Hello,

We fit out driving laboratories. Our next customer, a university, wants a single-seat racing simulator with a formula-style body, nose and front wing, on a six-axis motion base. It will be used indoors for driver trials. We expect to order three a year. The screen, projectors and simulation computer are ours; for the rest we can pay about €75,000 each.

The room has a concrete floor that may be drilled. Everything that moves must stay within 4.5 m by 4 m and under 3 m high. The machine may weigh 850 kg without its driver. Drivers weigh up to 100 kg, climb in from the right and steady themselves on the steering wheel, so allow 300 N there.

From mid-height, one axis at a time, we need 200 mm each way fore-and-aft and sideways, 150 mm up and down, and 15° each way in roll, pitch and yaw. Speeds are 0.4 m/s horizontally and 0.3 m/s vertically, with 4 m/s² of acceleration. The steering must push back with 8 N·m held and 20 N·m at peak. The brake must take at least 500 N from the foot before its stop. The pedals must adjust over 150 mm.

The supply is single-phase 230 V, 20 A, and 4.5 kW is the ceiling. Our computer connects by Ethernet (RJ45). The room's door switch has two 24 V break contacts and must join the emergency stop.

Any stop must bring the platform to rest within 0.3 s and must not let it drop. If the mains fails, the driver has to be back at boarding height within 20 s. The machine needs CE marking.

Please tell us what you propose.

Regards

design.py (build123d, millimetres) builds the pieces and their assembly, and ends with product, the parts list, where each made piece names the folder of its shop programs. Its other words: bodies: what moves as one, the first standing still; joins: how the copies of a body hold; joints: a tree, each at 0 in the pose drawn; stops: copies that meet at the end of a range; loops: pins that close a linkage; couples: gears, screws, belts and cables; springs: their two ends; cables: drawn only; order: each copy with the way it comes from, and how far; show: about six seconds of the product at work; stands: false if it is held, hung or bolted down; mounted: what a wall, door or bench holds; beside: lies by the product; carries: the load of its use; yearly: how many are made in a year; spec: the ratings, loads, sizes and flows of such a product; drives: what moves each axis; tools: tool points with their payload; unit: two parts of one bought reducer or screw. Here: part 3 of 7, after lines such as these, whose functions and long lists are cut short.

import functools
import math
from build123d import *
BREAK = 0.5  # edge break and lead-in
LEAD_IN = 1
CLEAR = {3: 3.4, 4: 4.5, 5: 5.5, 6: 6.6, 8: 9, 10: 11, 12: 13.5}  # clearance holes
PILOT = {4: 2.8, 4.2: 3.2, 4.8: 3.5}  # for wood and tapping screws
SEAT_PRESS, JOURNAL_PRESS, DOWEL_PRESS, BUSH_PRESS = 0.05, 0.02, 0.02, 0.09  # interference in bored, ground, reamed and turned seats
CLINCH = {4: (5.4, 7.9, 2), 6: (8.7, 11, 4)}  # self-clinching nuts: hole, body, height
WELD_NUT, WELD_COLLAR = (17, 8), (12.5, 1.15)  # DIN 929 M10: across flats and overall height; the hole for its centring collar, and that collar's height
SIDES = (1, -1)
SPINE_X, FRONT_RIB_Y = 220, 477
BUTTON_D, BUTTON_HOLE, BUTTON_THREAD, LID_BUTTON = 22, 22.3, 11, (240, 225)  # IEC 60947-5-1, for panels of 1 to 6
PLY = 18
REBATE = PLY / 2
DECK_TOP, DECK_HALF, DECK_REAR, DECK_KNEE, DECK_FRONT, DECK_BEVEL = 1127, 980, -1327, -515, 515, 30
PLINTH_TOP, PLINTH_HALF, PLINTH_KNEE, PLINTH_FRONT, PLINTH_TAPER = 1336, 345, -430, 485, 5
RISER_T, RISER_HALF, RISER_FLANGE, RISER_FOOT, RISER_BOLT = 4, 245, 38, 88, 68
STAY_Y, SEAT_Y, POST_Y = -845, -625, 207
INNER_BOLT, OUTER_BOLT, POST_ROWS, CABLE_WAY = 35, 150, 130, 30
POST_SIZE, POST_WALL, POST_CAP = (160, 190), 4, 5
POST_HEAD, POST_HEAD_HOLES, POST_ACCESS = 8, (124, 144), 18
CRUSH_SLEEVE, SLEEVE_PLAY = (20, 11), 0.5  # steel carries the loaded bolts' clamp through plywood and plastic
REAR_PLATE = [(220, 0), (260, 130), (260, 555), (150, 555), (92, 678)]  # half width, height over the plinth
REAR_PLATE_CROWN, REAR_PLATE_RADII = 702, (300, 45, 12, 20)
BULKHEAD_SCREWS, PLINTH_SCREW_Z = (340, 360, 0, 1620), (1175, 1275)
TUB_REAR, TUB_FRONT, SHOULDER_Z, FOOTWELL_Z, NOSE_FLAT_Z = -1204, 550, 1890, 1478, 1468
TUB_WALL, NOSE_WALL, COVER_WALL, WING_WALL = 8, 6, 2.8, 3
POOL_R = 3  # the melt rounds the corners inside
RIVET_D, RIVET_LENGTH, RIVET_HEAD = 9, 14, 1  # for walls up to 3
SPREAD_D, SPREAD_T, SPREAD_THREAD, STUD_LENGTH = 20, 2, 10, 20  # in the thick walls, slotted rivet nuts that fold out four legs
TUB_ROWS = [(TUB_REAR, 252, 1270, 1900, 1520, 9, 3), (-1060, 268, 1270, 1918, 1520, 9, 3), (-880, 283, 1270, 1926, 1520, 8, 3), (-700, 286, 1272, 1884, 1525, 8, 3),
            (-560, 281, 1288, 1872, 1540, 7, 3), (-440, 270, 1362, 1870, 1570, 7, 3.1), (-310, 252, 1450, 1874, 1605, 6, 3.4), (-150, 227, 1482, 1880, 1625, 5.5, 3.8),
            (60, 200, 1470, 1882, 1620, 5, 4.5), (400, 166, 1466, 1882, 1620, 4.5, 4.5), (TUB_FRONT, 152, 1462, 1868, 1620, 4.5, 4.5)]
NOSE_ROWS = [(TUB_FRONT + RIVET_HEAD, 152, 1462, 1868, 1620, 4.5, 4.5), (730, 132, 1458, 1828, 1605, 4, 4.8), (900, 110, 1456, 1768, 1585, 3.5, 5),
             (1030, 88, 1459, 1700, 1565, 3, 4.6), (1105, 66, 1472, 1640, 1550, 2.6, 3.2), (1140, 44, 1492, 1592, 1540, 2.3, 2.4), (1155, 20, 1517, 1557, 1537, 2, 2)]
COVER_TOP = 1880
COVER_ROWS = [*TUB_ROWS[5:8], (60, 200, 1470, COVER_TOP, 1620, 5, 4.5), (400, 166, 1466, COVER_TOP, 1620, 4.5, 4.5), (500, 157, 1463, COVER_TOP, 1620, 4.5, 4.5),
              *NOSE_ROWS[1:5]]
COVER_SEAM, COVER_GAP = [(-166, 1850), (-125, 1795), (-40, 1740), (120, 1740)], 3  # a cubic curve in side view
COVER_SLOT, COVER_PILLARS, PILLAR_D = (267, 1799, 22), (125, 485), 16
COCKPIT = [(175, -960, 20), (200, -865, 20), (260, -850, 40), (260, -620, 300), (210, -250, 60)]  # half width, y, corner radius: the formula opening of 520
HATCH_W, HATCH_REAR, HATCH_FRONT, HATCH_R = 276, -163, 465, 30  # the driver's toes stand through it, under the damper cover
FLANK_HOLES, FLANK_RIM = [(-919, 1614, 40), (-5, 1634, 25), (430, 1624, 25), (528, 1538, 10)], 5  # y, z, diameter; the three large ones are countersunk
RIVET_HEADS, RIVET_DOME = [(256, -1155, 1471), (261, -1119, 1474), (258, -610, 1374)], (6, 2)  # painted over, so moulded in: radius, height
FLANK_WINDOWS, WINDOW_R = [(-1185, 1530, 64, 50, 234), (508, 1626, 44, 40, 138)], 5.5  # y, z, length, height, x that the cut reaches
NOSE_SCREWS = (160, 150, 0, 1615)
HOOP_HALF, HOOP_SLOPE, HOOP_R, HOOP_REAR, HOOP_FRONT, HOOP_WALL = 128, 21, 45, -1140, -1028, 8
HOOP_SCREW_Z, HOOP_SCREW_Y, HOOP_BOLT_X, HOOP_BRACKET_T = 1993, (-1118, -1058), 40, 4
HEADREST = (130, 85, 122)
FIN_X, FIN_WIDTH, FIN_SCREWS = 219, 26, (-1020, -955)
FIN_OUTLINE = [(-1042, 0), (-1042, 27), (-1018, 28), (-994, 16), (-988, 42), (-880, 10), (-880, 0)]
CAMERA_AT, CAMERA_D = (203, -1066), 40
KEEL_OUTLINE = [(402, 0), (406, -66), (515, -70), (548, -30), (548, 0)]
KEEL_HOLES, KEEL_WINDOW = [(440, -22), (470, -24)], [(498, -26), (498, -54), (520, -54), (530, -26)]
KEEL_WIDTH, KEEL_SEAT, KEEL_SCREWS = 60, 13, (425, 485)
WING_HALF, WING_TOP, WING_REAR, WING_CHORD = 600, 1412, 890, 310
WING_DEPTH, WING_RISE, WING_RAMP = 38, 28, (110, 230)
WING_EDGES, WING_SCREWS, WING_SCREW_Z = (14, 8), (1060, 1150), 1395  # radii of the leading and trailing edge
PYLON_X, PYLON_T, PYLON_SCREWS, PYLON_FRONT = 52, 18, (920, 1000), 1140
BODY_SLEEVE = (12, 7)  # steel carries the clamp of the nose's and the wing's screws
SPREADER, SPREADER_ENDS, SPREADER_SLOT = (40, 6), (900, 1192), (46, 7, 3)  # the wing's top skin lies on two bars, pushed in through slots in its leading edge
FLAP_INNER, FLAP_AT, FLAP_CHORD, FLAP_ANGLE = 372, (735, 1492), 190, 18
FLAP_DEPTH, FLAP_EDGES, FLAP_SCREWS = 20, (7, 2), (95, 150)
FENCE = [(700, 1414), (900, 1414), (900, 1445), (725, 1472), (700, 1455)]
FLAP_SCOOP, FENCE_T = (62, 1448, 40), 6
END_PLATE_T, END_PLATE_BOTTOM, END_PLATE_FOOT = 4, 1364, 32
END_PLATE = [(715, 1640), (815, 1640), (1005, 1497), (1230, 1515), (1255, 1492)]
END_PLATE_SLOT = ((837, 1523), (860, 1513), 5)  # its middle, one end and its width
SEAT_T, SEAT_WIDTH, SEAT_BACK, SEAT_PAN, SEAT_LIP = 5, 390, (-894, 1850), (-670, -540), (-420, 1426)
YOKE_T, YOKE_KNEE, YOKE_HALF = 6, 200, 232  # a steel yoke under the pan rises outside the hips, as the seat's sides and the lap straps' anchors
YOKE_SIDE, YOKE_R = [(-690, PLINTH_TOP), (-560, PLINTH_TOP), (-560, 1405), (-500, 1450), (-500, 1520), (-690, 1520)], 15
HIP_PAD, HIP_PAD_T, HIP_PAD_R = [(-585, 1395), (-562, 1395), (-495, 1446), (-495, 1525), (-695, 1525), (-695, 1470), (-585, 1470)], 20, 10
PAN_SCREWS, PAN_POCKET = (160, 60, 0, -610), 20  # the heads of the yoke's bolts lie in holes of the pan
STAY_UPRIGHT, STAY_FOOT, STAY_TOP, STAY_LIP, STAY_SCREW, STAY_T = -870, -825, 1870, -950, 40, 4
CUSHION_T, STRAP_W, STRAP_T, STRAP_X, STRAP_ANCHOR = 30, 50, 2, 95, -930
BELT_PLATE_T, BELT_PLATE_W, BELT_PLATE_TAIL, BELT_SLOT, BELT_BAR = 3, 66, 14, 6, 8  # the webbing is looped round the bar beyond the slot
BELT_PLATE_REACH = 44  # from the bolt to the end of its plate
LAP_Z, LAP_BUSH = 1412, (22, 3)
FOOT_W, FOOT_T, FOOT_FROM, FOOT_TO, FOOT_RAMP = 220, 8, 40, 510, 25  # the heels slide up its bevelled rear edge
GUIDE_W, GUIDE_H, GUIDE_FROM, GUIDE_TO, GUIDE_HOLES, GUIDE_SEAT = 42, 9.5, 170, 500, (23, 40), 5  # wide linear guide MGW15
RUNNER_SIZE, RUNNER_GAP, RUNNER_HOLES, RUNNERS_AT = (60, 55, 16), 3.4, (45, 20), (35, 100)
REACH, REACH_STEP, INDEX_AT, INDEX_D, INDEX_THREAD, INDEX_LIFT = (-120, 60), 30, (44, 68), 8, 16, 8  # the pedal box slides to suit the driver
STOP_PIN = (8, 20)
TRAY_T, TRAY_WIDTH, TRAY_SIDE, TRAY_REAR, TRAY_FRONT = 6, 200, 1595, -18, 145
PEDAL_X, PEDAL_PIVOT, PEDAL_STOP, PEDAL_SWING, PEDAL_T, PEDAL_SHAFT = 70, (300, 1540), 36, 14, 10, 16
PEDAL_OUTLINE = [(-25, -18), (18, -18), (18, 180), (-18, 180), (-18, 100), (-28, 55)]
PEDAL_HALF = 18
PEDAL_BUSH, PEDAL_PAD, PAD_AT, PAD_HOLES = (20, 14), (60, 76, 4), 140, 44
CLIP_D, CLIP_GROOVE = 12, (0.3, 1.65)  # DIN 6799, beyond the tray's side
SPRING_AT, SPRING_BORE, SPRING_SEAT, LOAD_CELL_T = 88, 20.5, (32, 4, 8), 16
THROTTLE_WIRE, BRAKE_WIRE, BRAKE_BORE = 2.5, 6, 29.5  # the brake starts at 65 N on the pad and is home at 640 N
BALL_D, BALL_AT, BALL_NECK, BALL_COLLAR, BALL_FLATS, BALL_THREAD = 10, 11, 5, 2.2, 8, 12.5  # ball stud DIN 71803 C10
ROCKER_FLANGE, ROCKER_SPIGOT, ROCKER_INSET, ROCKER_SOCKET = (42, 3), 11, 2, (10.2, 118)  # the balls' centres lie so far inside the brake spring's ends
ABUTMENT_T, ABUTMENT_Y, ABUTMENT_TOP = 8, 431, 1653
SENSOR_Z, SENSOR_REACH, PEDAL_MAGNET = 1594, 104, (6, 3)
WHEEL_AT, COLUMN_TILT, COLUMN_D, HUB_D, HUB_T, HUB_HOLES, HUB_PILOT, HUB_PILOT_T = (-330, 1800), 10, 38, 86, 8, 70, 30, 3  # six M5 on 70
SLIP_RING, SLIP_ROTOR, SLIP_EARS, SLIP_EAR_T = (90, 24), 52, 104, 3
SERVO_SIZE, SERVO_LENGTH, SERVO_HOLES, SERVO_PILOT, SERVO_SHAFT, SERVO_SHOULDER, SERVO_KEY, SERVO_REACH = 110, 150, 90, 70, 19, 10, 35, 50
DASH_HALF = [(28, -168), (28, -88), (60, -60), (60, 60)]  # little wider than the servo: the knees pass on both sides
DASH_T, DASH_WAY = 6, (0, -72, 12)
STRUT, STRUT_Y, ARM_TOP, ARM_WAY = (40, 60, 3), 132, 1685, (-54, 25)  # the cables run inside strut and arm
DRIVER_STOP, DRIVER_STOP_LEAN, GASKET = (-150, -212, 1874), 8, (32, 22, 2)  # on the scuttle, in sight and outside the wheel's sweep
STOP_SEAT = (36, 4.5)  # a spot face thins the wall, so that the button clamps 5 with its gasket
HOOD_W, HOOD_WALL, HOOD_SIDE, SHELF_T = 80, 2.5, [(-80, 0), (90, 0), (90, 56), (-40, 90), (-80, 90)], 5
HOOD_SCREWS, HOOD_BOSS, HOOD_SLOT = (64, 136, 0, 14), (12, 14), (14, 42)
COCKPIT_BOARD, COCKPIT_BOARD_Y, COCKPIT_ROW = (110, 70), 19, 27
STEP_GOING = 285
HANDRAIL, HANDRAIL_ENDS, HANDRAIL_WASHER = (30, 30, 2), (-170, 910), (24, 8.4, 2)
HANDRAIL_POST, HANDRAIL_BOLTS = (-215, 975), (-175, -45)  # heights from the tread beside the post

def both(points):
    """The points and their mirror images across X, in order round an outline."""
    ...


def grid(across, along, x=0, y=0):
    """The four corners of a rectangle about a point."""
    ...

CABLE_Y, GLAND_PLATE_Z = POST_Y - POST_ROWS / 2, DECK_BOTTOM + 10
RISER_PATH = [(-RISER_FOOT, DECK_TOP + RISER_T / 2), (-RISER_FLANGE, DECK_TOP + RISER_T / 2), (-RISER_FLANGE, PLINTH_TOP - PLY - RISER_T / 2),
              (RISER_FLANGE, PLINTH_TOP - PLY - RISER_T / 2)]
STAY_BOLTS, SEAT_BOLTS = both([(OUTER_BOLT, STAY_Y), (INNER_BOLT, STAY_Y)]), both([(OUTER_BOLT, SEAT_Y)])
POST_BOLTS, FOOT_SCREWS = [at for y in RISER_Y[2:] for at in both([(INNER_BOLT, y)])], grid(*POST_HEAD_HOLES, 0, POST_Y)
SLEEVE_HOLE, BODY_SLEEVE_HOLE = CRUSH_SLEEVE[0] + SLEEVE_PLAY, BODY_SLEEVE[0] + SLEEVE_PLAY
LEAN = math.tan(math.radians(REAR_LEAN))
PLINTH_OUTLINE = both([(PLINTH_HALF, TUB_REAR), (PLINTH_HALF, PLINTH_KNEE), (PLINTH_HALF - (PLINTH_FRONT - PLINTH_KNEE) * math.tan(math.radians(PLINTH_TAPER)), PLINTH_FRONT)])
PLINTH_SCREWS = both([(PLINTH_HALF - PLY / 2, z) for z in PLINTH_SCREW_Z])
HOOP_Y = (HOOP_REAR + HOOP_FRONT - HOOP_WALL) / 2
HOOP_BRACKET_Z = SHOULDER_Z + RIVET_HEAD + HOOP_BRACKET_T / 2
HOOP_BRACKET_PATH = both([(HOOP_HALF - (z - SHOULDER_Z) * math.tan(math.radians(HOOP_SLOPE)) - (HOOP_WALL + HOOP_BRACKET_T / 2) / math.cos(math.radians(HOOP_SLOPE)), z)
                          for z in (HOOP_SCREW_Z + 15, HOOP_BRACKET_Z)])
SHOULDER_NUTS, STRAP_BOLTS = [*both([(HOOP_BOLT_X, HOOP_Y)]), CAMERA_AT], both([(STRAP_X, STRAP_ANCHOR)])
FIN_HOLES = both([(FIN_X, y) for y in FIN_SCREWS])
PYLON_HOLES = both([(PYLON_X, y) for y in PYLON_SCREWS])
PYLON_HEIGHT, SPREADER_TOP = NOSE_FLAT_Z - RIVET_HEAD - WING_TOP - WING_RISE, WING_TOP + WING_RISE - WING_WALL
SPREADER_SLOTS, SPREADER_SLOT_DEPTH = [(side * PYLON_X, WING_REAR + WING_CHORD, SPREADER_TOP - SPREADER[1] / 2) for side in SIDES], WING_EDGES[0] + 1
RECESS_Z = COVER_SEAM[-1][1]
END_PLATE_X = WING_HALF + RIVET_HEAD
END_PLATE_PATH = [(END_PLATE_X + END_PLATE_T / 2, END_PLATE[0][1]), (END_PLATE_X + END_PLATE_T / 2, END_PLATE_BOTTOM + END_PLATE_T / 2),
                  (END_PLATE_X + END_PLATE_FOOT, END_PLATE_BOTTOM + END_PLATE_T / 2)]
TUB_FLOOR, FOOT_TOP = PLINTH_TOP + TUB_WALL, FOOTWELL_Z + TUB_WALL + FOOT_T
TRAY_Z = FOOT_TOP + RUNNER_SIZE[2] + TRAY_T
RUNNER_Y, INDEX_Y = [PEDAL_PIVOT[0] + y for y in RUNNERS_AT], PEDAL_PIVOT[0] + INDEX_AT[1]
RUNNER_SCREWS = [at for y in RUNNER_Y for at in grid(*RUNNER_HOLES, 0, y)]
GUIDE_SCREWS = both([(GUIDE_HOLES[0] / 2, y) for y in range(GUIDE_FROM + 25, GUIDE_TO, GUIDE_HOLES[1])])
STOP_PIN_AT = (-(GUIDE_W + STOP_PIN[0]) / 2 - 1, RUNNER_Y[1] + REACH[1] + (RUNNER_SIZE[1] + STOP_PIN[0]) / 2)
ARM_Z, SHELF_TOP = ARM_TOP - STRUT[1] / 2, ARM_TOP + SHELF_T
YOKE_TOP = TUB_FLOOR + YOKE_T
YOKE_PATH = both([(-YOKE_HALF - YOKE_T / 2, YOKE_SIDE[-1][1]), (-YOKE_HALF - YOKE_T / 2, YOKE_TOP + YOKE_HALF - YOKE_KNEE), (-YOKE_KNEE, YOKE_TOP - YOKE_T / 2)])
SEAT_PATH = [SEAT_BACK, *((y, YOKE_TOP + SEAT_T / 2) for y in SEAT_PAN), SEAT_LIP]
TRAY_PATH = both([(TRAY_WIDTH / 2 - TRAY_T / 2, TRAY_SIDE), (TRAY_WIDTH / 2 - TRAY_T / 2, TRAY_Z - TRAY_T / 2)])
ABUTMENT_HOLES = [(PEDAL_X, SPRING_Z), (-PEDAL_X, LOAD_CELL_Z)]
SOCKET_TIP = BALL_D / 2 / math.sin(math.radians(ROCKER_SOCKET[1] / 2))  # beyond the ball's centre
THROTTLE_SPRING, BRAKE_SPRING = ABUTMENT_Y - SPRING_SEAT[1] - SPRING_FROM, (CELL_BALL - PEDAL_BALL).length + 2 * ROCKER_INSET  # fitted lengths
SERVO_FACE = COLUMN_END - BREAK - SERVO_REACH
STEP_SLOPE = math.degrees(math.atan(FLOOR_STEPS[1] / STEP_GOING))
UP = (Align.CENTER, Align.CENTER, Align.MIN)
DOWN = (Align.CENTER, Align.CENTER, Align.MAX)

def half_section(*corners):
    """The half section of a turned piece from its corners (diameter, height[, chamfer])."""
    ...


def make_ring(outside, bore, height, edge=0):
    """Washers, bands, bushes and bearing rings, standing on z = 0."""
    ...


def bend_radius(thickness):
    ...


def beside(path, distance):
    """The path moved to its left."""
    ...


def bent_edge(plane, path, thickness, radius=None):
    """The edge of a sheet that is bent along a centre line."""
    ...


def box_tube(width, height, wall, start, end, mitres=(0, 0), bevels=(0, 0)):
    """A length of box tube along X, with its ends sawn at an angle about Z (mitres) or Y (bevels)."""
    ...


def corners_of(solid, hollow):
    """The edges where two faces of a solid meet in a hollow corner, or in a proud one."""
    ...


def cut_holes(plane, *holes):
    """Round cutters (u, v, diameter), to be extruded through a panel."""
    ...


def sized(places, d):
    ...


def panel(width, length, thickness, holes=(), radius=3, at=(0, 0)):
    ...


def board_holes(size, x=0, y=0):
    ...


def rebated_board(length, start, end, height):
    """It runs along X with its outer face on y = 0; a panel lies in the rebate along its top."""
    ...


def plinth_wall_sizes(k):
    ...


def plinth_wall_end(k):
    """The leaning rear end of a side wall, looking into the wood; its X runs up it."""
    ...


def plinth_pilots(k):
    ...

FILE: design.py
def make_plinth_wall(k):
    with BuildPart() as wall:
        add(rebated_board(*plinth_wall_sizes(k)))
        if k in (0, 4):
            split(bisect_by=plinth_wall_end(k))
            with Locations(*plinth_pilots(k)):
                Cylinder(PILOT[4] / 2, 36, align=UP, mode=Mode.SUBTRACT)
    return wall.part


def make_plinth_top():
    with BuildPart() as top:
        with BuildSketch():
            Polygon(*[(x, max(y, TUB_REAR + LEAN * (PLINTH_TOP - DECK_TOP))) for x, y in beside(PLINTH_OUTLINE, REBATE)], align=None)
        extrude(amount=PLY)
        extrude(cut_holes(Plane.XY, *sized(STAY_BOLTS + SEAT_BOLTS + POST_BOLTS, SLEEVE_HOLE), (0, CABLE_Y, CABLE_WAY)), PLY, mode=Mode.SUBTRACT)
    return top.part


def bulkhead_plane():
    return Plane((0, TUB_REAR, DECK_TOP), x_dir=(1, 0, 0), z_dir=(0, -1, LEAN)) * Pos(0, -DECK_TOP, 0)


def make_rear_plate():
    """It lies flat: X across, Y up it, and the face that meets the tub on z = 0."""
    half = [(PLINTH_HALF, DECK_TOP), (PLINTH_HALF, PLINTH_TOP), *((x, PLINTH_TOP + z) for x, z in REAR_PLATE)]
    with BuildPart() as plate:
        with BuildSketch():
            with BuildLine():
                Polyline(*both(half[::-1]))
                ThreePointArc(half[-1], (0, PLINTH_TOP + REAR_PLATE_CROWN), (-half[-1][0], half[-1][1]))
            make_face()
            for (x, z), radius in zip(half[2:], (8, *REAR_PLATE_RADII)):
                fillet(vertices().filter_by(lambda v: math.hypot(abs(v.X) - x, v.Y - z) < 1), radius)
        extrude(amount=PLY, dir=(0, 0, 1))
        extrude(cut_holes(Plane.XY, *sized(grid(*BULKHEAD_SCREWS), PILOT[4.8])), PLY - 4, mode=Mode.SUBTRACT)
        with Locations(*[(x, z, PLY) for x, z in PLINTH_SCREWS]):
            CounterSinkHole(CLEAR[4] / 2, 4, PLY, 90)
    return plate.part


def make_riser():
    with BuildPart() as riser:
        extrude(bent_edge(Plane.YZ, RISER_PATH, RISER_T), RISER_HALF, both=True)
        extrude(cut_holes(Plane.XY.offset(DECK_TOP), *sized(both([(SPINE_X, -RISER_BOLT)]), CLEAR[8])), RISER_T, mode=Mode.SUBTRACT)
        extrude(cut_holes(Plane.XY.offset(PLINTH_TOP - PLY), *sized(both([(OUTER_BOLT, 0), (INNER_BOLT, 0)]), WELD_COLLAR[0]), (0, 0, CABLE_WAY)), -RISER_T, mode=Mode.SUBTRACT)
    return riser.part


def make_post():
    return box_tube(*POST_SIZE, POST_WALL, PLINTH_TOP + POST_CAP, FOOTWELL_Z - POST_HEAD)


def make_plinth_sleeve():
    return make_ring(*CRUSH_SLEEVE, PLY)


def make_tub_sleeve():
    return make_ring(*CRUSH_SLEEVE, TUB_WALL)


def make_post_cap():
    return panel(*POST_SIZE, POST_CAP, [*sized(POST_BOLTS, CLEAR[10]), (0, CABLE_Y, CABLE_WAY)], 2 * POST_WALL, (0, POST_Y))


def make_post_head():
    """The post's bolts and their key pass through it."""
    return panel(*POST_SIZE, POST_HEAD, [*sized(POST_BOLTS, POST_ACCESS), *sized(FOOT_SCREWS, 8), (0, CABLE_Y, CABLE_WAY)], 2 * POST_WALL, (0, POST_Y))


def make_step_side(side, flight, holes=()):
    """It lies flat with its outer face on z = 0; treads, risers and back are glued in its rebate."""
    _, rise, count = flight
    high = count * rise
    steps = [*((k * STEP_GOING, high - (k - n) * rise) for k in range(count, 0, -1) for n in (0, 1)), (0, high), (0, 0)]
    with BuildPart() as stringer:
        for outline, amount in ((steps, PLY - REBATE), (beside(steps, PLY + 0.2), PLY)):
            with BuildSketch():
                Polygon(*[(side * x, y) for x, y in outline][::side], align=None)
                corners = vertices()
                fillet([corners.sort_by_distance((side * k * STEP_GOING, high - k * rise))[0] for k in range(1, count)], 6)
            extrude(amount=amount)
        if holes:
            extrude(cut_holes(Plane.XY, *holes), PLY, mode=Mode.SUBTRACT)
    return stringer.part


def step_boards(flight):
    """Each kind of board in a flight: its length, and its places (outward, up, turn)."""
    _, rise, count = flight
    high, low, back, riser = count * rise, STEP_GOING + PLY - 7, count * rise - PLY, rise - PLY
    return {"top": (STEP_GOING, [(STEP_GOING / 2, high, 0)]),
            "low": (low, [((k + 1) * STEP_GOING - low / 2, high - k * rise, 0) for k in range(1, count)]),
            "back": (back, [(0, back / 2, 90)]),
            "riser": (riser, [((k + 1) * STEP_GOING, high - (k + 1) * rise + riser / 2, -90) for k in range(count)])}


def make_step_board(flight, kind):
    return panel(step_boards(flight)[kind][0], flight[0] - 2 * (PLY - REBATE), PLY, radius=0)


def make_handrail():
    return box_tube(*HANDRAIL, *HANDRAIL_ENDS)


def make_handrail_post():
    """Its top is sawn to the slope of the rail."""
    with BuildPart() as post:
        add(box_tube(*HANDRAIL, *HANDRAIL_POST, mitres=(0, STEP_SLOPE)))
        with Locations(*[(x, 0) for x in HANDRAIL_BOLTS]):
            Hole(CLEAR[8] / 2)
    return post.part


def make_handrail_cap():
    return panel(*HANDRAIL, radius=2 * HANDRAIL[2])


# ---------------------------------------------------------------- bodywork

def stations(rows, count):
    """Rows at even steps, on curves that pass through the given ones and never overshoot them."""
    steps = [math.hypot(b[0] - a[0], max(abs(v - u) for u, v in zip(a[1:4], b[1:4]))) for a, b in zip(rows, rows[1:])]
    rates = [[(v - u) / h for u, v in zip(a, b)] for a, b, h in zip(rows, rows[1:], steps)]
    slopes = [rates[0], *([2 * p * q / (p + q) if p * q > 0 else 0 for p, q in zip(a, b)] for a, b in zip(rates, rates[1:])), rates[-1]]
    out = []
    for i in range(count):
        s, k = i * sum(steps) / (count - 1), 0
        while k < len(steps) - 1 and s > steps[k]:
            s, k = s - steps[k], k + 1
        t, h = s / steps[k], steps[k]
        out.append([(1 + 2 * t) * (1 - t) ** 2 * a + t * (1 - t) ** 2 * h * p + t * t * (3 - 2 * t) * b + t * t * (t - 1) * h * q
                    for a, b, p, q in zip(rows[k], rows[k + 1], slopes[k], slopes[k + 1])])
    return out


def girth(y, half, low, top, mid, above, below, count=20):
    """Points round one section: two half superellipses that meet on the widest line."""
    points = []
    for k in range(2 * count):
        c, s = math.cos(math.pi * k / count), math.sin(math.pi * k / count)
        high, n = (top - mid, above) if s > 0 else (mid - low, below)
        r = (abs(c) ** n + abs(s) ** n) ** (-1 / n)
        points.append(Vector(half * r * c, y, mid + high * r * s))
    return points


def hull(rows, wall=0, count=32):
    """A smooth solid along Y through the rows; with a wall, the room inside it."""
    rings, sections = [girth(*row) for row in stations(rows, count)], []
    for i, ring in enumerate(rings):
        if wall:
            along = [b - a for a, b in zip(rings[max(i - 1, 0)], rings[min(i + 1, count - 1)])]
            ring = [p + (ring[(k + 1) % len(ring)] - ring[k - 1]).cross(t).normalized() * wall for k, (p, t) in enumerate(zip(ring, along))]
            y = sum(p.Y for p in ring) / len(ring)
            ring = [p + t * ((y - p.Y) / t.Y) for p, t in zip(ring, along)]
        n = len(ring) // 2
        halves = [(points, Vector(0, 0, points[1].Z - points[0].Z)) for points in (ring[:n + 1], ring[n:] + ring[:1])]
        sections.append(Wire([Edge.make_spline(points, [rise, -rise], parameters=list(range(n + 1)), scale=False) for points, rise in halves]))
    return Solid.make_loft(sections)


def recess(grow=0):
    """Side view of the room under the damper cover; a negative grow gives the cover's own outline."""
    (y, _), far, high = COVER_SEAM[0], NOSE_ROWS[-1][0] + 100, SHOULDER_Z + 100
    with BuildSketch(Plane.YZ) as outline:
        with BuildLine():
            Bezier(*COVER_SEAM)
            Polyline(COVER_SEAM[-1], (far, RECESS_Z), (far, high), (y, high), COVER_SEAM[0])
        make_face()
        if grow:
            offset(amount=grow)
    return outline.sketch


@functools.cache
def tub_body(wall=0):
    """The tub's outside as one solid; with a wall, the room inside it."""
    width = 2 * PLINTH_HALF
    with BuildPart() as body:
        add(hull(TUB_ROWS, wall))
        with BuildSketch(Plane.YZ):  # flats: shoulders, bulkheads, and the seats on plinth and post
            low, high = [(TUB_REAR + wall * math.hypot(1, LEAN) + LEAN * (z - DECK_TOP), z) for z in (PLINTH_TOP + wall, SHOULDER_Z - wall)]
            front, step = TUB_FRONT - (wall or -10), TUB_ROWS[7][0]
            Polygon(low, (step, PLINTH_TOP + wall), (step, FOOTWELL_Z + wall), (front, FOOTWELL_Z + wall), (front, SHOULDER_Z - wall), high, align=None)
        extrude(amount=width, both=True, mode=Mode.INTERSECT)
        extrude(recess(wall), width, both=True, mode=Mode.SUBTRACT)
        if wall:
            fillet(corners_of(body.part, hollow=False), POOL_R)
        else:
            radius, height = RIVET_DOME
            with Locations(*[Plane((side * (x + height - radius), y, z), x_dir=(-side, 0, 0)) for x, y, z in RIVET_HEADS for side in SIDES]):
                Sphere(radius)
    return body.part


def flank_holes():
    half = lambda y: min(stations(TUB_ROWS, 200), key=lambda row: abs(row[0] - y))[1]
    return [((side * round(half(y) + FLANK_RIM), y, z), (-side, 0, 0), d, 3 * TUB_WALL) for y, z, d in FLANK_HOLES for side in SIDES]


def flank_rims():
    """The countersinks' diameters, by the points where their holes begin."""
    return {at: d + 4 * FLANK_RIM for at, _, d, _ in flank_holes()[:-2]}


def scuttle_plane():
    lean = math.radians(DRIVER_STOP_LEAN)
    return Plane(DRIVER_STOP, x_dir=(0, 1, 0), z_dir=(-math.sin(lean), 0, math.cos(lean)))


def tub_holes():
    """Drilled through one wall: point on the outside, the way in, diameter, depth."""
    deep = TUB_WALL + 4
    footwell = [*sized(FOOT_SCREWS, SLEEVE_HOLE), (0, CABLE_Y, CABLE_WAY + 10), *((0, y, CLEAR[6]) for y in KEEL_SCREWS)]
    floor = [((x, y, z), (0, 0, 1), d, deep) for z, holes in ((PLINTH_TOP, sized(STAY_BOLTS + SEAT_BOLTS, SLEEVE_HOLE)), (FOOTWELL_Z, footwell)) for x, y, d in holes]
    top = [((x, y, z), (0, 0, -1), d, deep) for z, holes in ((SHOULDER_Z, sized(SHOULDER_NUTS, RIVET_D) + sized(FIN_HOLES, PILOT[4.2])),
                                                             (RECESS_Z, [(0, COVER_PILLARS[1], RIVET_D)])) for x, y, d in holes]
    rear = [(tuple((bulkhead_plane() * Pos(at)).position), (0, 1, -LEAN), CLEAR[5], deep) for at in grid(*BULKHEAD_SCREWS)]
    front = [((x, TUB_FRONT, z), (0, -1, 0), BODY_SLEEVE_HOLE, deep) for x, z in grid(*NOSE_SCREWS)]
    return flank_holes() + floor + top + rear + front + [(DRIVER_STOP, tuple(-scuttle_plane().z_dir), BUTTON_HOLE, deep)]


def drills(holes):
    return [Solid.make_cylinder(d / 2, depth + 1, Plane(Vector(at) - Vector(way), z_dir=way)) for at, way, d, depth in holes]


def cockpit_outline(z=0):
    with BuildSketch(Plane.XY.offset(z)) as outline:
        Polygon(*both([corner[:2] for corner in COCKPIT]), align=None)
        for x, y, radius in COCKPIT:
            fillet(vertices().filter_by(lambda v: math.hypot(abs(v.X) - x, v.Y - y) < 1), radius)
    return outline.sketch


def hatch_outline(z=0, rear=HATCH_REAR, rear_radius=HATCH_R):
    with BuildSketch(Plane.XY.offset(z)) as outline:
        Polygon(*both([(HATCH_W / 2, rear), (HATCH_W / 2, HATCH_FRONT)]), align=None)
        fillet(vertices().group_by(Axis.Y)[0], rear_radius)
        fillet(vertices().group_by(Axis.Y)[-1], HATCH_R)
    return outline.sketch


def make_tub():
    with BuildPart() as tub:
        add(tub_body())
        add(tub_body(TUB_WALL), mode=Mode.SUBTRACT)
        for outline, z in ((cockpit_outline, RECESS_Z + 60), (hatch_outline, RECESS_Z - 2 * TUB_WALL)):
            extrude(outline(z), SHOULDER_Z + 1 - z, mode=Mode.SUBTRACT)
        for y, z, length, height, floor in FLANK_WINDOWS:
            for side in SIDES:
                with BuildSketch(Plane.YZ.offset(side * floor)):
                    with Locations((y, z)):
                        RectangleRounded(length, height, WINDOW_R)
                extrude(amount=side * PLINTH_HALF, mode=Mode.SUBTRACT)
        add(drills(tub_holes()), mode=Mode.SUBTRACT)
        for at, rim in flank_rims().items():
            with Locations(Plane(at, z_dir=(-at[0], 0, 0))):
                Cone(rim / 2, 0, rim / 2, align=UP, mode=Mode.SUBTRACT)
        with Locations(scuttle_plane().offset(-STOP_SEAT[1])):
            Cylinder(STOP_SEAT[0] / 2, TUB_WALL, align=UP, mode=Mode.SUBTRACT)
    return tub.part


@functools.cache
def nose_body(wall=0):
    rear, tip = NOSE_ROWS[0][0] + (wall or -10), NOSE_ROWS[-1][0] - (wall or -10)
    with BuildPart() as body:
        add(hull(NOSE_ROWS, wall, 24))
        with Locations((0, rear, NOSE_FLAT_Z + wall)):
            Box(2 * PLINTH_HALF, tip - rear, RECESS_Z - NOSE_FLAT_Z - 2 * wall, align=(Align.CENTER, Align.MIN, Align.MIN), mode=Mode.INTERSECT)
    return body.part

def nose_holes():
    return [*(((x, NOSE_ROWS[0][0], z), (0, 1, 0), RIVET_D, NOSE_WALL + 4) for x, z in grid(*NOSE_SCREWS)),
            *(((x, y, NOSE_FLAT_Z), (0, 0, 1), RIVET_D, NOSE_WALL + 4) for x, y in PYLON_HOLES)]


def make_nose():
    with BuildPart() as nose:
        add(nose_body())
        add(nose_body(NOSE_WALL), mode=Mode.SUBTRACT)
        add(drills(nose_holes()), mode=Mode.SUBTRACT)
    return nose.part


def cover_outline():
    y, z, width = COVER_SLOT
    with BuildSketch(Plane.YZ) as outline:
        add(Plane.YZ.to_local_coords(recess(-COVER_GAP)))
        with Locations((y, RECESS_Z)):  # where a push rod would pass
            SlotOverall(2 * (z - RECESS_Z), width, rotation=90, mode=Mode.SUBTRACT)
    return outline.sketch


def make_damper_cover():
    with BuildPart() as cover:
        add(hull(COVER_ROWS))
        add(hull(COVER_ROWS, COVER_WALL), mode=Mode.SUBTRACT)
        extrude(cover_outline(), PLINTH_HALF, both=True, mode=Mode.INTERSECT)
        with Locations(*[(0, y, COVER_TOP) for y in COVER_PILLARS]):
            Hole(CLEAR[4] / 2, 2 * COVER_WALL)
    return cover.part


def pillar(seat):
    height = COVER_TOP - COVER_WALL - seat - RIVET_HEAD - 0.1
    with BuildPart() as post:
        revolve(half_section((0, -STUD_LENGTH), (6, -STUD_LENGTH, 0.7), (6, -2), (4.5, -2), (4.5, 0), (PILLAR_D, 0, BREAK), (PILLAR_D, height, BREAK), (4, height),
                             (4, height - 12), (0, height - 12)), Axis.Z)
    return post.part


def make_long_pillar():
    return pillar(ARM_TOP)


def make_cover_pillar():
    return pillar(RECESS_Z)


def hoop_outline(wall):
    slope = math.radians(HOOP_SLOPE)
    centre = (HOOP_HALF - HOOP_R / math.cos(slope)) / math.tan(slope)
    with BuildSketch(Plane.XZ.offset(-HOOP_REAR)) as outline:
        with BuildLine():
            crown = CenterArc((0, SHOULDER_Z + centre), HOOP_R - wall, HOOP_SLOPE, 180 - 2 * HOOP_SLOPE)
            Polyline(crown @ 1, *both([(wall / math.cos(slope) - HOOP_HALF, SHOULDER_Z)]), crown @ 0)
        make_face()
    return outline.sketch


def hoop_screws():
    slope = math.radians(HOOP_SLOPE)
    x = HOOP_HALF - (HOOP_SCREW_Z - SHOULDER_Z) * math.tan(slope)
    return [Plane((side * x, y, HOOP_SCREW_Z), z_dir=(side * math.cos(slope), 0, math.sin(slope))) for side in SIDES for y in HOOP_SCREW_Y]


def make_roll_hoop():
    with BuildPart() as hoop:
        extrude(hoop_outline(0), HOOP_FRONT - HOOP_REAR, dir=(0, 1, 0))
        fillet(faces().sort_by(Axis.Y)[-1].edges().group_by(Axis.Z)[1:], HOOP_WALL + 2)
        extrude(hoop_outline(HOOP_WALL), HOOP_FRONT - HOOP_REAR - HOOP_WALL, dir=(0, 1, 0), mode=Mode.SUBTRACT)
        with Locations(*hoop_screws()):
            Hole(CLEAR[6] / 2, HOOP_WALL + 1)
    return hoop.part


def make_hoop_bracket():
    with BuildPart() as bracket:
        extrude(bent_edge(Plane.XZ.offset(-HOOP_Y), HOOP_BRACKET_PATH, HOOP_BRACKET_T), (HOOP_FRONT - HOOP_REAR) / 2 - HOOP_WALL, both=True)
        with Locations(*hoop_screws()):
            Hole(CLINCH[6][0] / 2, HOOP_WALL + HOOP_BRACKET_T + 1)
        with Locations(*[(x, y, HOOP_BRACKET_Z) for x, y in SHOULDER_NUTS[:2]]):
            Hole(CLEAR[6] / 2, HOOP_BRACKET_T)
    return bracket.part


def make_headrest():
    width, depth, height = HEADREST
    with BuildPart() as pad:
        Box(width, depth, height, align=(Align.CENTER, Align.MIN, Align.MIN))
        fillet(edges().filter_by(Axis.X).group_by(Axis.Z)[-1].sort_by(Axis.Y)[-1], depth - 8)
    return pad.part


def make_shoulder_fin():
    with BuildPart() as fin:
        with BuildSketch(Plane.YZ):
            Polygon(*FIN_OUTLINE[::-1], align=None)
            fillet(vertices().filter_by(lambda v: v.Y > 10), 3)
        extrude(amount=FIN_WIDTH / 2, both=True)
        with Locations(*[(0, y, 50) for y in FIN_SCREWS]):
            CounterBoreHole(CLEAR[4] / 2, 5, 50 - 8, 50)
    return fin.part


def make_camera():
    with BuildPart() as camera:
        Cylinder(6 / 2, STUD_LENGTH, align=DOWN)
        Cylinder(CAMERA_D / 3, 10, align=UP)
        with Locations((0, 0, CAMERA_D / 2 + 1)):
            Sphere(CAMERA_D / 2)
    return camera.part


def make_keel():
    with BuildPart() as keel:
        with BuildSketch(Plane.YZ):
            Polygon(*KEEL_OUTLINE, align=None)
            fillet(vertices().filter_by(lambda v: v.Y < 0), 12)
            with Locations(*KEEL_HOLES):
                Circle(6, mode=Mode.SUBTRACT)
            Polygon(*KEEL_WINDOW, align=None, mode=Mode.SUBTRACT)
        extrude(amount=KEEL_WIDTH / 2, both=True)
        with Locations(*[Plane((0, y, -80), z_dir=(0, 0, -1)) for y in KEEL_SCREWS]):
            CounterBoreHole(CLEAR[6] / 2, 13 / 2, 80 - KEEL_SEAT, 80)
    return keel.part


def aerofoil(plane, chord, depth, radii, wall=0):
    """Flat on top and cambered below, from the trailing edge at the origin along +X."""
    (front, rear), top = radii, -wall
    with BuildSketch(plane) as section:
        with BuildLine():
            lead = CenterArc((chord - front, -front), front - wall, 90, -165)
            trail = CenterArc((rear, -rear), rear - wall, 90, 168)
            Line((rear, top), (chord - front, top))
            Spline(trail @ 1, (0.62 * chord, wall - depth), lead @ 1, tangents=(trail % 1, -(lead % 1)))
        make_face()
    return section.sketch


@functools.cache
def wing_body(wall=0):
    section = lambda x, rise: aerofoil(Plane.YZ.offset(x).shift_origin((x, WING_REAR, WING_TOP + rise)), WING_CHORD, WING_DEPTH, WING_EDGES, wall)
    inner, outer = WING_RAMP
    with BuildPart() as body:
        extrude(section(0, WING_RISE), inner, both=True)
        for side in SIDES:
            loft([section(side * (inner + (outer - inner) * k / 6), WING_RISE * math.cos(math.pi * k / 12) ** 2) for k in range(7)])
            extrude(section(side * outer, 0), WING_HALF - wall - outer, dir=(side, 0, 0))
    return body.part


def wing_holes():
    top = WING_TOP + WING_RISE
    return [*(((side * WING_HALF, y, WING_SCREW_Z), (-side, 0, 0), RIVET_D, WING_WALL + 4) for side in SIDES for y in WING_SCREWS),
            *(((x, y, top), (0, 0, -1), BODY_SLEEVE_HOLE, WING_WALL + 5) for x, y in PYLON_HOLES),
            *(((x, y, top - WING_DEPTH), (0, 0, 1), 13, WING_DEPTH - WING_WALL - 5) for x, y in PYLON_HOLES)]


def make_wing():
    with BuildPart() as wing:
        add(wing_body())
        add(wing_body(WING_WALL), mode=Mode.SUBTRACT)
        add(drills(wing_holes()), mode=Mode.SUBTRACT)
        with BuildSketch(*[Plane(at, x_dir=(1, 0, 0), z_dir=(0, -1, 0)) for at in SPREADER_SLOTS]):
            RectangleRounded(*SPREADER_SLOT)
        extrude(amount=SPREADER_SLOT_DEPTH, mode=Mode.SUBTRACT)
    return wing.part


def make_spreader():
    (width, thickness), (rear, front) = SPREADER, SPREADER_ENDS
    return panel(width, front - rear, thickness, [(0, y, CLEAR[6]) for y in PYLON_SCREWS], at=(0, (rear + front) / 2))


def make_pylon_sleeve():
    """It reaches from the spreader through skin and pylon to the rivet nut's head."""
    return make_ring(*BODY_SLEEVE, WING_WALL + PYLON_HEIGHT)


def make_nose_sleeve():
    return make_ring(*BODY_SLEEVE, TUB_WALL)


def make_pylon():
    with BuildPart() as pylon:
        with BuildSketch(Plane.YZ):
            Polygon((WING_REAR + 10, 0), (PYLON_FRONT, 0), (PYLON_FRONT - 45, PYLON_HEIGHT), (WING_REAR, PYLON_HEIGHT), align=None)
        extrude(amount=PYLON_T / 2, both=True)
        with Locations(*[(0, y) for y in PYLON_SCREWS]):
            Hole(BODY_SLEEVE_HOLE / 2)
    return pylon.part


def flap_plane(x):
    angle = math.radians(FLAP_ANGLE)
    return Plane((x, *FLAP_AT), x_dir=(0, math.cos(angle), -math.sin(angle)), z_dir=(1, 0, 0))


def flap_screws(x):
    return [flap_plane(x).from_local_coords((along, -8, 0)) for along in FLAP_SCREWS]


def make_right_flap():
    width, low, radius = FLAP_SCOOP
    with BuildPart() as flap:
        extrude(aerofoil(flap_plane(FLAP_INNER), FLAP_CHORD, FLAP_DEPTH, FLAP_EDGES), END_PLATE_X - FLAP_INNER, dir=(1, 0, 0))
        with BuildSketch(Plane.XZ.offset(-WING_REAR)):
            with Locations((FLAP_INNER, low)):
                RectangleRounded(2 * width, 3 * radius, radius, align=(Align.CENTER, Align.MIN))
        extrude(amount=FLAP_CHORD, both=True, mode=Mode.SUBTRACT)
        with BuildSketch(Plane.YZ.offset(FLAP_INNER)):
            Polygon(*FENCE, align=None)
        extrude(amount=-FENCE_T)
        with Locations(*[Plane(at, z_dir=(-1, 0, 0)) for at in flap_screws(END_PLATE_X)]):
            Cylinder(PILOT[4.2] / 2, 18, align=UP, mode=Mode.SUBTRACT)
    return flap.part


def make_left_flap():
    return mirror(make_right_flap(), Plane.YZ)


def make_right_end_plate():
    with BuildPart() as plate:
        extrude(bent_edge(Plane.XZ, END_PLATE_PATH, END_PLATE_T), END_PLATE[-1][0], dir=(0, 1, 0))
        with BuildSketch(Plane.YZ):
            Polygon((END_PLATE[0][0], 0), (END_PLATE[-1][0], 0), *END_PLATE[::-1], align=None)
            fillet(vertices().filter_by(lambda v: v.Y > 0), 6)
            with Locations(*[(y, WING_SCREW_Z) for y in WING_SCREWS]):
                Circle(CLEAR[6] / 2, mode=Mode.SUBTRACT)
            with Locations(*[(at.Y, at.Z) for at in flap_screws(0)]):
                Circle(CLEAR[4] / 2, mode=Mode.SUBTRACT)
            SlotCenterPoint(*END_PLATE_SLOT, mode=Mode.SUBTRACT)
        extrude(amount=2 * WING_HALF, mode=Mode.INTERSECT)
    return plate.part


def make_left_end_plate():
    return mirror(make_right_end_plate(), Plane.YZ)


# ---------------------------------------------------------------- seat, pedals and steering

def on_seat_back(y, distance):
    """The point at y on a line that runs beside the seat's back, and the way up along it."""
    top, bottom = (Vector(p) for p in beside(SEAT_PATH, distance)[:2])
    return bottom + (top - bottom) * ((y - bottom.X) / (top.X - bottom.X)), (top - bottom).normalized()


def stay_path():
    knee, up = on_seat_back(STAY_UPRIGHT, -(SEAT_T + STAY_T) / 2)
    foot, lip = TUB_FLOOR + STAY_T / 2, STAY_TOP - STAY_T / 2
    return [(STAY_FOOT, foot), (STAY_UPRIGHT, foot), (knee.X, knee.Y), (knee.X + up.X * (lip - knee.Y) / up.Y, lip), (STAY_LIP, lip)]


def stay_screws():
    knee, up = on_seat_back(STAY_UPRIGHT, -(SEAT_T + STAY_T) / 2)
    out = Vector(up.Y, -up.X)
    at = knee + up * STAY_SCREW + out * (SEAT_T + STAY_T / 2)
    return [Plane((side * OUTER_BOLT, at.X, at.Y), z_dir=(0, out.X, out.Y)) for side in SIDES]


def make_seat():
    with BuildPart() as seat:
        extrude(bent_edge(Plane.YZ, SEAT_PATH, SEAT_T), SEAT_WIDTH / 2, both=True)
        with Locations(*stay_screws(), *[(x, y, YOKE_TOP + SEAT_T) for x, y in grid(*PAN_SCREWS)]):
            CounterSinkHole(CLEAR[6] / 2, 2.24 * 6 / 2, SEAT_T + 1, 90)
        extrude(cut_holes(Plane.XY.offset(YOKE_TOP), *sized(SEAT_BOLTS, PAN_POCKET)), SEAT_T, mode=Mode.SUBTRACT)
    return seat.part


def make_seat_yoke():
    with BuildPart() as yoke:
        extrude(bent_edge(Plane.XZ, YOKE_PATH, YOKE_T), -STAY_Y, dir=(0, -1, 0))
        with BuildSketch(Plane.YZ):
            Polygon(*YOKE_SIDE, align=None)
            fillet(vertices().filter_by(lambda v: v.Y > YOKE_TOP), YOKE_R)
            with Locations((SEAT_Y, LAP_Z)):
                Circle(CLEAR[10] / 2, mode=Mode.SUBTRACT)
        extrude(amount=PLINTH_HALF, both=True, mode=Mode.INTERSECT)
        extrude(cut_holes(Plane.XY.offset(TUB_FLOOR), *sized(SEAT_BOLTS, CLEAR[10]), *sized(grid(*PAN_SCREWS), 6)), YOKE_T, mode=Mode.SUBTRACT)
    return yoke.part


def make_hip_pad():
    """It lies flat; it covers the yoke's side ahead of the lap plate and above it."""
    with BuildPart() as pad:
        with BuildSketch():
            Polygon(*[(y - SEAT_Y, z - LAP_Z) for y, z in HIP_PAD], align=None)
            fillet(vertices(), HIP_PAD_R)
        extrude(amount=HIP_PAD_T)
    return pad.part


def make_seat_stay():
    """With the seat's back it makes a triangle, which takes the pull of the shoulder straps down to the risers."""
    with BuildPart() as stay:
        extrude(bent_edge(Plane.YZ, stay_path(), STAY_T), OUTER_BOLT + 20, both=True)
        with Locations(*stay_screws()):
            Hole(CLINCH[6][0] / 2, SEAT_T + STAY_T + 1)
        extrude(cut_holes(Plane.XY.offset(TUB_FLOOR), *sized(STAY_BOLTS, CLEAR[10])), STAY_T, mode=Mode.SUBTRACT)
        extrude(cut_holes(Plane.XY.offset(STAY_TOP), *sized(STRAP_BOLTS, CLEAR[10])), -STAY_T, mode=Mode.SUBTRACT)
    return stay.part


def make_cushion():
    with BuildPart() as cushion:
        extrude(bent_edge(Plane.YZ, beside(SEAT_PATH, (SEAT_T + CUSHION_T) / 2), CUSHION_T, CUSHION_T), SEAT_WIDTH / 2, both=True)
    return cushion.part


def make_shoulder_plate():
    """A harness end plate about its bolt; the slot lies toward +Y."""
    with BuildPart() as plate:
        add(panel(BELT_PLATE_W, BELT_PLATE_REACH + BELT_PLATE_TAIL, BELT_PLATE_T, [(0, 0, CLEAR[10])], 6, (0, (BELT_PLATE_REACH - BELT_PLATE_TAIL) / 2)))
        with Locations((0, BELT_PLATE_REACH - BELT_BAR - BELT_SLOT / 2)):
            Box(STRAP_W + 2, BELT_SLOT, BELT_PLATE_T, align=UP, mode=Mode.SUBTRACT)
    return plate.part


def make_lap_plate():
    """The same plate on a pivot bush, on which it turns into line with its strap; the two are drawn as one"""
    with BuildPart() as plate:
        add(make_ring(LAP_BUSH[0], CLEAR[10], LAP_BUSH[1]))
        add(make_shoulder_plate().moved(Pos(0, 0, LAP_BUSH[1])))
    return plate.part


def strap_loop(plane, at, bar):
    with BuildSketch(plane) as loop:
        with Locations(at):
            RectangleRounded(*(size + 2 * STRAP_T for size in bar), STRAP_T)
            Rectangle(*bar, mode=Mode.SUBTRACT)
    return loop.sketch


def make_harness():
    """Four straps on a rotary buckle, lying on the cushion; each ends in a loop through its plate."""
    lie = beside(SEAT_PATH, SEAT_T / 2 + CUSHION_T + STRAP_T / 2)
    anchor, end, top = STAY_TOP + BELT_PLATE_T / 2, STRAP_ANCHOR + BELT_PLATE_REACH, lie[1][1]
    shoulder = [(end, anchor), (lie[0][0] - (anchor - lie[0][1]) * (lie[1][0] - lie[0][0]) / (lie[0][1] - top), anchor), lie[1], (SEAT_Y, top)]
    across, bar_x, bar_z = Plane.XZ.offset(-SEAT_Y), YOKE_HALF - LAP_BUSH[1] - BELT_PLATE_T / 2, LAP_Z + BELT_PLATE_REACH - BELT_BAR / 2
    lap = both([(bar_x - (BELT_PLATE_T + STRAP_T) / 2, bar_z), ((SEAT_WIDTH - CUSHION_T) / 2, top)])
    with BuildPart() as harness:
        for side in SIDES:
            along = Plane.YZ.offset(side * STRAP_X)
            extrude(bent_edge(along, shoulder, STRAP_T, CUSHION_T / 2), STRAP_W / 2, both=True)
            extrude(strap_loop(along, (end - BELT_BAR / 2, anchor), (BELT_BAR, BELT_PLATE_T)), STRAP_W / 2, both=True)
            extrude(strap_loop(across, (side * bar_x, bar_z), (BELT_PLATE_T, BELT_BAR)), STRAP_W / 2, both=True)
        extrude(bent_edge(across, lap, STRAP_T, CUSHION_T / 2), STRAP_W / 2, both=True)
        with Locations((0, SEAT_Y, top)):
            Cylinder(STRAP_W / 2 + 5, 18, align=UP)
    return harness.part


def pedal_shafts():
    y, z = PEDAL_PIVOT
    return [(y, z), (y, z + PEDAL_STOP)]


def make_pedal_tray():
    middle, length = PEDAL_PIVOT[0] + (TRAY_REAR + TRAY_FRONT) / 2, TRAY_FRONT - TRAY_REAR
    with BuildPart() as tray:
        extrude(bent_edge(Plane.XZ.offset(-middle), TRAY_PATH, TRAY_T), length / 2, both=True)
        fillet(edges().filter_by(Axis.X).group_by(Axis.Z)[-1], 15)
        extrude(cut_holes(Plane.YZ, *sized(pedal_shafts(), PEDAL_SHAFT + 0.2)), TRAY_WIDTH, both=True, mode=Mode.SUBTRACT)
        extrude(cut_holes(Plane.XY.offset(TRAY_Z), *sized(RUNNER_SCREWS, CLEAR[4]), (INDEX_AT[0], INDEX_Y, INDEX_THREAD)), -TRAY_T, mode=Mode.SUBTRACT)
    return tray.part


def guide_section(plane, play=0):
    with BuildSketch(plane) as section:
        Rectangle(GUIDE_W + 2 * play, GUIDE_H + play, align=(Align.CENTER, Align.MIN))
        with Locations((0, GUIDE_H - 3)), GridLocations(GUIDE_W, 0, 2, 1):  # ball tracks
            Circle(1.5 - play, mode=Mode.SUBTRACT)
    return section.sketch


def make_guide_rail():
    with BuildPart() as rail:
        extrude(guide_section(Plane.XZ.offset(-GUIDE_FROM)), GUIDE_TO - GUIDE_FROM, dir=(0, 1, 0))
        with Locations(*[(x, y, GUIDE_H) for x, y in GUIDE_SCREWS]):
            CounterBoreHole(CLEAR[4] / 2, 8 / 2, GUIDE_H - GUIDE_SEAT)
    return rail.part


def make_runner():
    """The rail's sole lies on z = 0."""
    width, length, height = RUNNER_SIZE
    with BuildPart() as runner:
        with Locations((0, 0, height)):
            Box(width, length, height - RUNNER_GAP, align=DOWN)
            with GridLocations(*RUNNER_HOLES, 2, 2):
                Hole(4 / 2, 5)
        extrude(guide_section(Plane.XZ, 0.03), length, both=True, mode=Mode.SUBTRACT)
    return runner.part


def make_index_body():
    """Its hexagon stands on z = 0."""
    end, bore = FOOT_TOP + 1 - TRAY_Z, INDEX_D + 0.06
    with BuildPart() as body:
        with BuildSketch():
            RegularPolygon(19 / 2, 6, major_radius=False)
            Circle(bore / 2, mode=Mode.SUBTRACT)
        extrude(amount=8)
        revolve(half_section((bore, end), (INDEX_THREAD, end, LEAD_IN), (INDEX_THREAD, 0), (bore + 4, 0), (bore + 4, -INDEX_LIFT - 3), (bore, -INDEX_LIFT - 3)), Axis.Z)
    return body.part


def make_index_pin():
    """Pin and knob, sprung down by the plunger's own spring."""
    tip, collar = FOOT_TOP + 1 - TRAY_Z - INDEX_LIFT, -INDEX_LIFT
    with BuildPart() as pin:
        revolve(half_section((0, tip), (INDEX_D, tip, LEAD_IN), (INDEX_D, collar - 3), (INDEX_D + 3, collar - 3), (INDEX_D + 3, collar), (INDEX_D, collar), (INDEX_D, 9),
                             (18, 9), (18, 22), (30, 26), (30, 33, 2), (0, 33)), Axis.Z)
    return pin.part


def make_abutment():
    """It takes the springs' thrust, and is welded to the tray's floor and both its sides."""
    with BuildPart() as plate:
        with BuildSketch(Plane.XZ.offset(-ABUTMENT_Y)):
            with Locations((0, TRAY_Z)):
                Rectangle(TRAY_WIDTH - 2 * TRAY_T, ABUTMENT_TOP - TRAY_Z, align=(Align.CENTER, Align.MIN))
            chamfer(vertices(), bend_radius(TRAY_T) + 1)
        extrude(amount=-ABUTMENT_T)
        extrude(cut_holes(Plane.XZ.offset(-ABUTMENT_Y), *sized(ABUTMENT_HOLES, 6), (PEDAL_X, SENSOR_Z, 12.3)), -ABUTMENT_T, mode=Mode.SUBTRACT)
    return plate.part


def make_pedal():
    """It lies flat about its pivot: X toward the nose, Y up."""
    with BuildPart() as pedal:
        with BuildSketch():
            Polygon(*PEDAL_OUTLINE, align=None)
            fillet(vertices(), 6)
            Circle(PEDAL_BUSH[0] / 2, mode=Mode.SUBTRACT)
            SlotArc(CenterArc((0, 0), PEDAL_STOP, 90.4, PEDAL_SWING - 0.8, mode=Mode.PRIVATE), PEDAL_SHAFT + 0.5, mode=Mode.SUBTRACT)
        extrude(amount=PEDAL_T)
        for x, y, d, depth in pedal_holes():
            with Locations(Plane((x, y, PEDAL_T / 2), z_dir=(-x, 0, 0))):
                Cylinder(d / 2, depth, align=UP, mode=Mode.SUBTRACT)
        with Locations(magnet_seat()):
            Cylinder(PEDAL_MAGNET[0] / 2 + 0.05, PEDAL_MAGNET[1], align=UP, mode=Mode.SUBTRACT)
    return pedal.part


def magnet_seat():
    """In the pedal's front edge, looking into it; only the throttle has its magnet."""
    return Plane((PEDAL_HALF, SENSOR_Z - PEDAL_PIVOT[1], PEDAL_T / 2), z_dir=(-1, 0, 0))


def pedal_holes():
    return [(PEDAL_HALF, SPRING_AT, 6, 16), *((-PEDAL_HALF, PAD_AT + side * PAD_HOLES / 2, 4, 12) for side in SIDES)]


def make_pedal_magnet():
    with BuildPart() as magnet:
        Cylinder(PEDAL_MAGNET[0] / 2, PEDAL_MAGNET[1], align=UP)
    return magnet.part


def make_pedal_pad():
    with BuildPart() as pad:
        add(panel(*PEDAL_PAD, sized(grid(PEDAL_PAD[0] - 24, PAD_HOLES), 10), 8))
        with Locations((0, 0, PEDAL_PAD[2])), GridLocations(0, PAD_HOLES, 1, 2):
            CounterSinkHole(CLEAR[4] / 2, 2.24 * 4 / 2, PEDAL_PAD[2], 90)
    return pad.part


def make_pedal_bush():
    return make_ring(PEDAL_BUSH[0] + BUSH_PRESS, PEDAL_SHAFT + 0.14, PEDAL_BUSH[1], 0.3)


def make_pedal_shaft():
    near, far = (TRAY_WIDTH / 2 + z for z in CLIP_GROOVE)
    groove = [(PEDAL_SHAFT, near), (CLIP_D, near), (CLIP_D, far), (PEDAL_SHAFT, far), (PEDAL_SHAFT, TRAY_WIDTH / 2 + 5, BREAK), (0, TRAY_WIDTH / 2 + 5)]
    with BuildPart() as shaft:
        revolve(half_section(*[(d, -z, *edge) for d, z, *edge in groove[::-1]], *groove), Axis.Z)
    return shaft.part


def make_e_clip():
    with BuildPart() as clip:
        add(make_ring(23, CLIP_D, 1.3))
        Box(23, 10.2, 3, align=(Align.MIN, Align.CENTER, Align.CENTER), mode=Mode.SUBTRACT)
    return clip.part


def make_middle_spacer():
    return make_ring(PEDAL_BUSH[0], PEDAL_SHAFT + 0.2, 2 * PEDAL_X - PEDAL_BUSH[1] - 0.4, 0.3)


def make_side_spacer():
    return make_ring(PEDAL_BUSH[0], PEDAL_SHAFT + 0.2, TRAY_WIDTH / 2 - TRAY_T - PEDAL_X - PEDAL_BUSH[1] / 2 - 0.4, 0.3)


def stud_and_flange(thickness):
    """Corners of a half section: an M6 stud with its relief, under a flange that stands on z = 0."""
    return [(0, -9), (6, -9, 0.7), (6, -2), (4.5, -2), (4.5, 0), (SPRING_SEAT[0], 0, BREAK), (SPRING_SEAT[0], thickness)]


def make_spring_seat():
    _, thickness, spigot = SPRING_SEAT
    with BuildPart() as seat:
        revolve(half_section(*stud_and_flange(thickness), (SPRING_BORE - 1.5, thickness), (SPRING_BORE - 1.5, thickness + spigot, 2), (0, thickness + spigot)), Axis.Z)
    return seat.part


def ball_head():
    """Collar, neck and ball, standing on z = 0."""
    with BuildPart() as head:
        revolve(half_section((0, 0), (BALL_D, 0), (BALL_D, BALL_COLLAR), (BALL_NECK, 2 * BALL_COLLAR), (BALL_NECK, BALL_AT), (0, BALL_AT)), Axis.Z)
        with Locations((0, 0, BALL_AT)):
            Sphere(BALL_D / 2)
        with GridLocations(BALL_FLATS + BALL_D, 0, 2, 1):  # spanner flats
            Box(BALL_D, BALL_D, 2 * BALL_COLLAR, align=UP, mode=Mode.SUBTRACT)
    return head.part


def make_ball_stud():
    with BuildPart() as stud:
        revolve(half_section((0, -BALL_THREAD), (6, -BALL_THREAD, BREAK), (6, 0), (0, 0)), Axis.Z)
        add(ball_head())
    return stud.part


def make_load_cell():
    with BuildPart() as cell:
        revolve(half_section(*stud_and_flange(LOAD_CELL_T), (0, LOAD_CELL_T)), Axis.Z)
        add(Pos(0, 0, LOAD_CELL_T) * ball_head())
    return cell.part


def make_rocking_seat():
    """Its greased socket rocks on a ball about the origin, so the brake spring stays straight while the pedal swings."""
    (d, thickness), (socket_d, angle) = ROCKER_FLANGE, ROCKER_SOCKET
    back, end = -ROCKER_INSET - thickness, ROCKER_SPIGOT - ROCKER_INSET
    with BuildPart() as seat:
        revolve(half_section((0, SOCKET_TIP), (socket_d, SOCKET_TIP - socket_d / 2 / math.tan(math.radians(angle / 2))), (socket_d, back, BREAK), (d, back, LEAD_IN),
                             (d, -ROCKER_INSET), (BRAKE_BORE - 1.5, -ROCKER_INSET), (BRAKE_BORE - 1.5, end, 2), (0, end)), Axis.Z)
    return seat.part


def make_throttle_spring():
    return make_ring(SPRING_BORE + 2 * THROTTLE_WIRE, SPRING_BORE, THROTTLE_SPRING)


def make_brake_spring():
    return make_ring(BRAKE_BORE + 2 * BRAKE_WIRE, BRAKE_BORE, BRAKE_SPRING)


def column_plane(along=0):
    """Square to the steering column, so far toward the driver from the back of the wheel."""
    tilt = math.radians(COLUMN_TILT)
    return Plane((0, *WHEEL_AT), x_dir=(1, 0, 0), z_dir=(0, -math.cos(tilt), math.sin(tilt))).offset(along)


def strut_cut():
    return dict(start=FOOT_TOP, end=ARM_Z, bevels=(0, 45))


def arm_cut():
    face = column_plane(SERVO_FACE).origin
    return dict(start=face.Y - (face.Z - ARM_Z) * math.tan(math.radians(COLUMN_TILT)), end=STRUT_Y, bevels=(COLUMN_TILT, 45))


def make_steering_strut():
    return box_tube(*STRUT, **strut_cut())


def make_steering_arm():
    with BuildPart() as arm:
        add(box_tube(*STRUT, **arm_cut()))
        extrude(cut_holes(Plane.XY, (ARM_WAY[0], 0, ARM_WAY[1]), (COVER_PILLARS[0], 0, RIVET_D)), STRUT[1], mode=Mode.SUBTRACT)
    return arm.part


def make_strut_foot():
    """The heel plate, which carries the steering strut and the pedals' guide."""
    ramp = math.radians(FOOT_RAMP)
    holes = [(0, CABLE_Y, CABLE_WAY), *sized(GUIDE_SCREWS, 4), *((0, y, 6) for y in KEEL_SCREWS), (*STOP_PIN_AT, STOP_PIN[0] - DOWEL_PRESS),
             *((INDEX_AT[0], INDEX_Y + y, INDEX_D + 0.2) for y in range(REACH[0], REACH[1] + 1, REACH_STEP))]
    with BuildPart() as foot:
        add(panel(FOOT_W, FOOT_TO - FOOT_FROM, FOOT_T, holes, 10, (0, (FOOT_FROM + FOOT_TO) / 2)))
        with Locations(*[(x, y, FOOT_T) for x, y in FOOT_SCREWS]):
            CounterSinkHole(CLEAR[8] / 2, 2.24 * 8 / 2, FOOT_T, 90)
        split(bisect_by=Plane((0, FOOT_FROM, 1), z_dir=(0, math.sin(ramp), -math.cos(ramp))))
    return foot.part


def make_board_shelf():
    (rear, _), (front, _) = HOOD_SIDE[:2]
    holes = [(0, *ARM_WAY), *sized(grid(*HOOD_SCREWS), CLEAR[4]), *sized(board_holes(COCKPIT_BOARD[::-1], 0, COCKPIT_BOARD_Y), 3)]
    return panel(HOOD_W, front - rear, SHELF_T, holes, 6, (0, (rear + front) / 2))


def make_board_hood():
    """It covers the cockpit board and the servo's leads; the servo's back closes its rear end."""
    front, (boss, boss_height) = HOOD_SIDE[1][0], HOOD_BOSS
    with BuildPart() as hood:
        with BuildSketch(Plane.YZ):
            Polygon(*HOOD_SIDE, align=None)
        extrude(amount=HOOD_W / 2, both=True)
        fillet(edges().filter_by(lambda edge: edge.center().Z > 1 and edge.center().Y > HOOD_SIDE[0][0] + 1), 6)
        offset(amount=-HOOD_WALL, openings=[faces().sort_by(Axis.Z)[0], faces().sort_by(Axis.Y)[0]])
        with Locations(*grid(*HOOD_SCREWS)):
            Cylinder(boss / 2, boss_height, align=UP)
            Cylinder(PILOT[4.2] / 2, boss_height, align=UP, mode=Mode.SUBTRACT)
        with BuildSketch(Plane.XZ.offset(-front)):  # for the pedals' leads
            SlotOverall(2 * HOOD_SLOT[1], HOOD_SLOT[0], rotation=90)
        extrude(amount=HOOD_WALL, mode=Mode.SUBTRACT)
    return hood.part


def make_conduit():
    """It lines the cables' way from the riser up through the post, and hangs by its flange, which lies on z = 0."""
    outside, bore, length = CABLE_WAY - 0.5, CABLE_WAY - 4, FOOTWELL_Z - PLINTH_TOP + PLY + 2 * RISER_T
    with BuildPart() as conduit:
        revolve(half_section((bore, -length, BREAK), (outside, -length, BREAK), (outside, 0), (CABLE_WAY + 8, 0), (CABLE_WAY + 8, 3, BREAK), (bore, 3, 1.5)), Axis.Z)
    return conduit.part


def make_grommet(hole, length):
    """Its flange stands on z = 0."""
    with BuildPart() as grommet:
        revolve(half_section((hole - 4, -length), (hole, -length), (hole, 0), (hole + 5, 0), (hole + 5, 2), (hole - 4, 2, LEAD_IN)), Axis.Z)
    return grommet.part


def make_dash_plate():
    with BuildPart() as plate:
        with BuildSketch():
            Polygon(*both(DASH_HALF), align=None)
            fillet(vertices(), 12)
        extrude(amount=DASH_T)
        holes = [(0, 0, SERVO_PILOT + 0.3), DASH_WAY, *sized(grid(SERVO_HOLES, SERVO_HOLES), CLEAR[8]), *sized(both([(SLIP_EARS / 2, 0)]), 4)]
        extrude(cut_holes(Plane.XY, *holes), DASH_T, mode=Mode.SUBTRACT)
    return plate.part
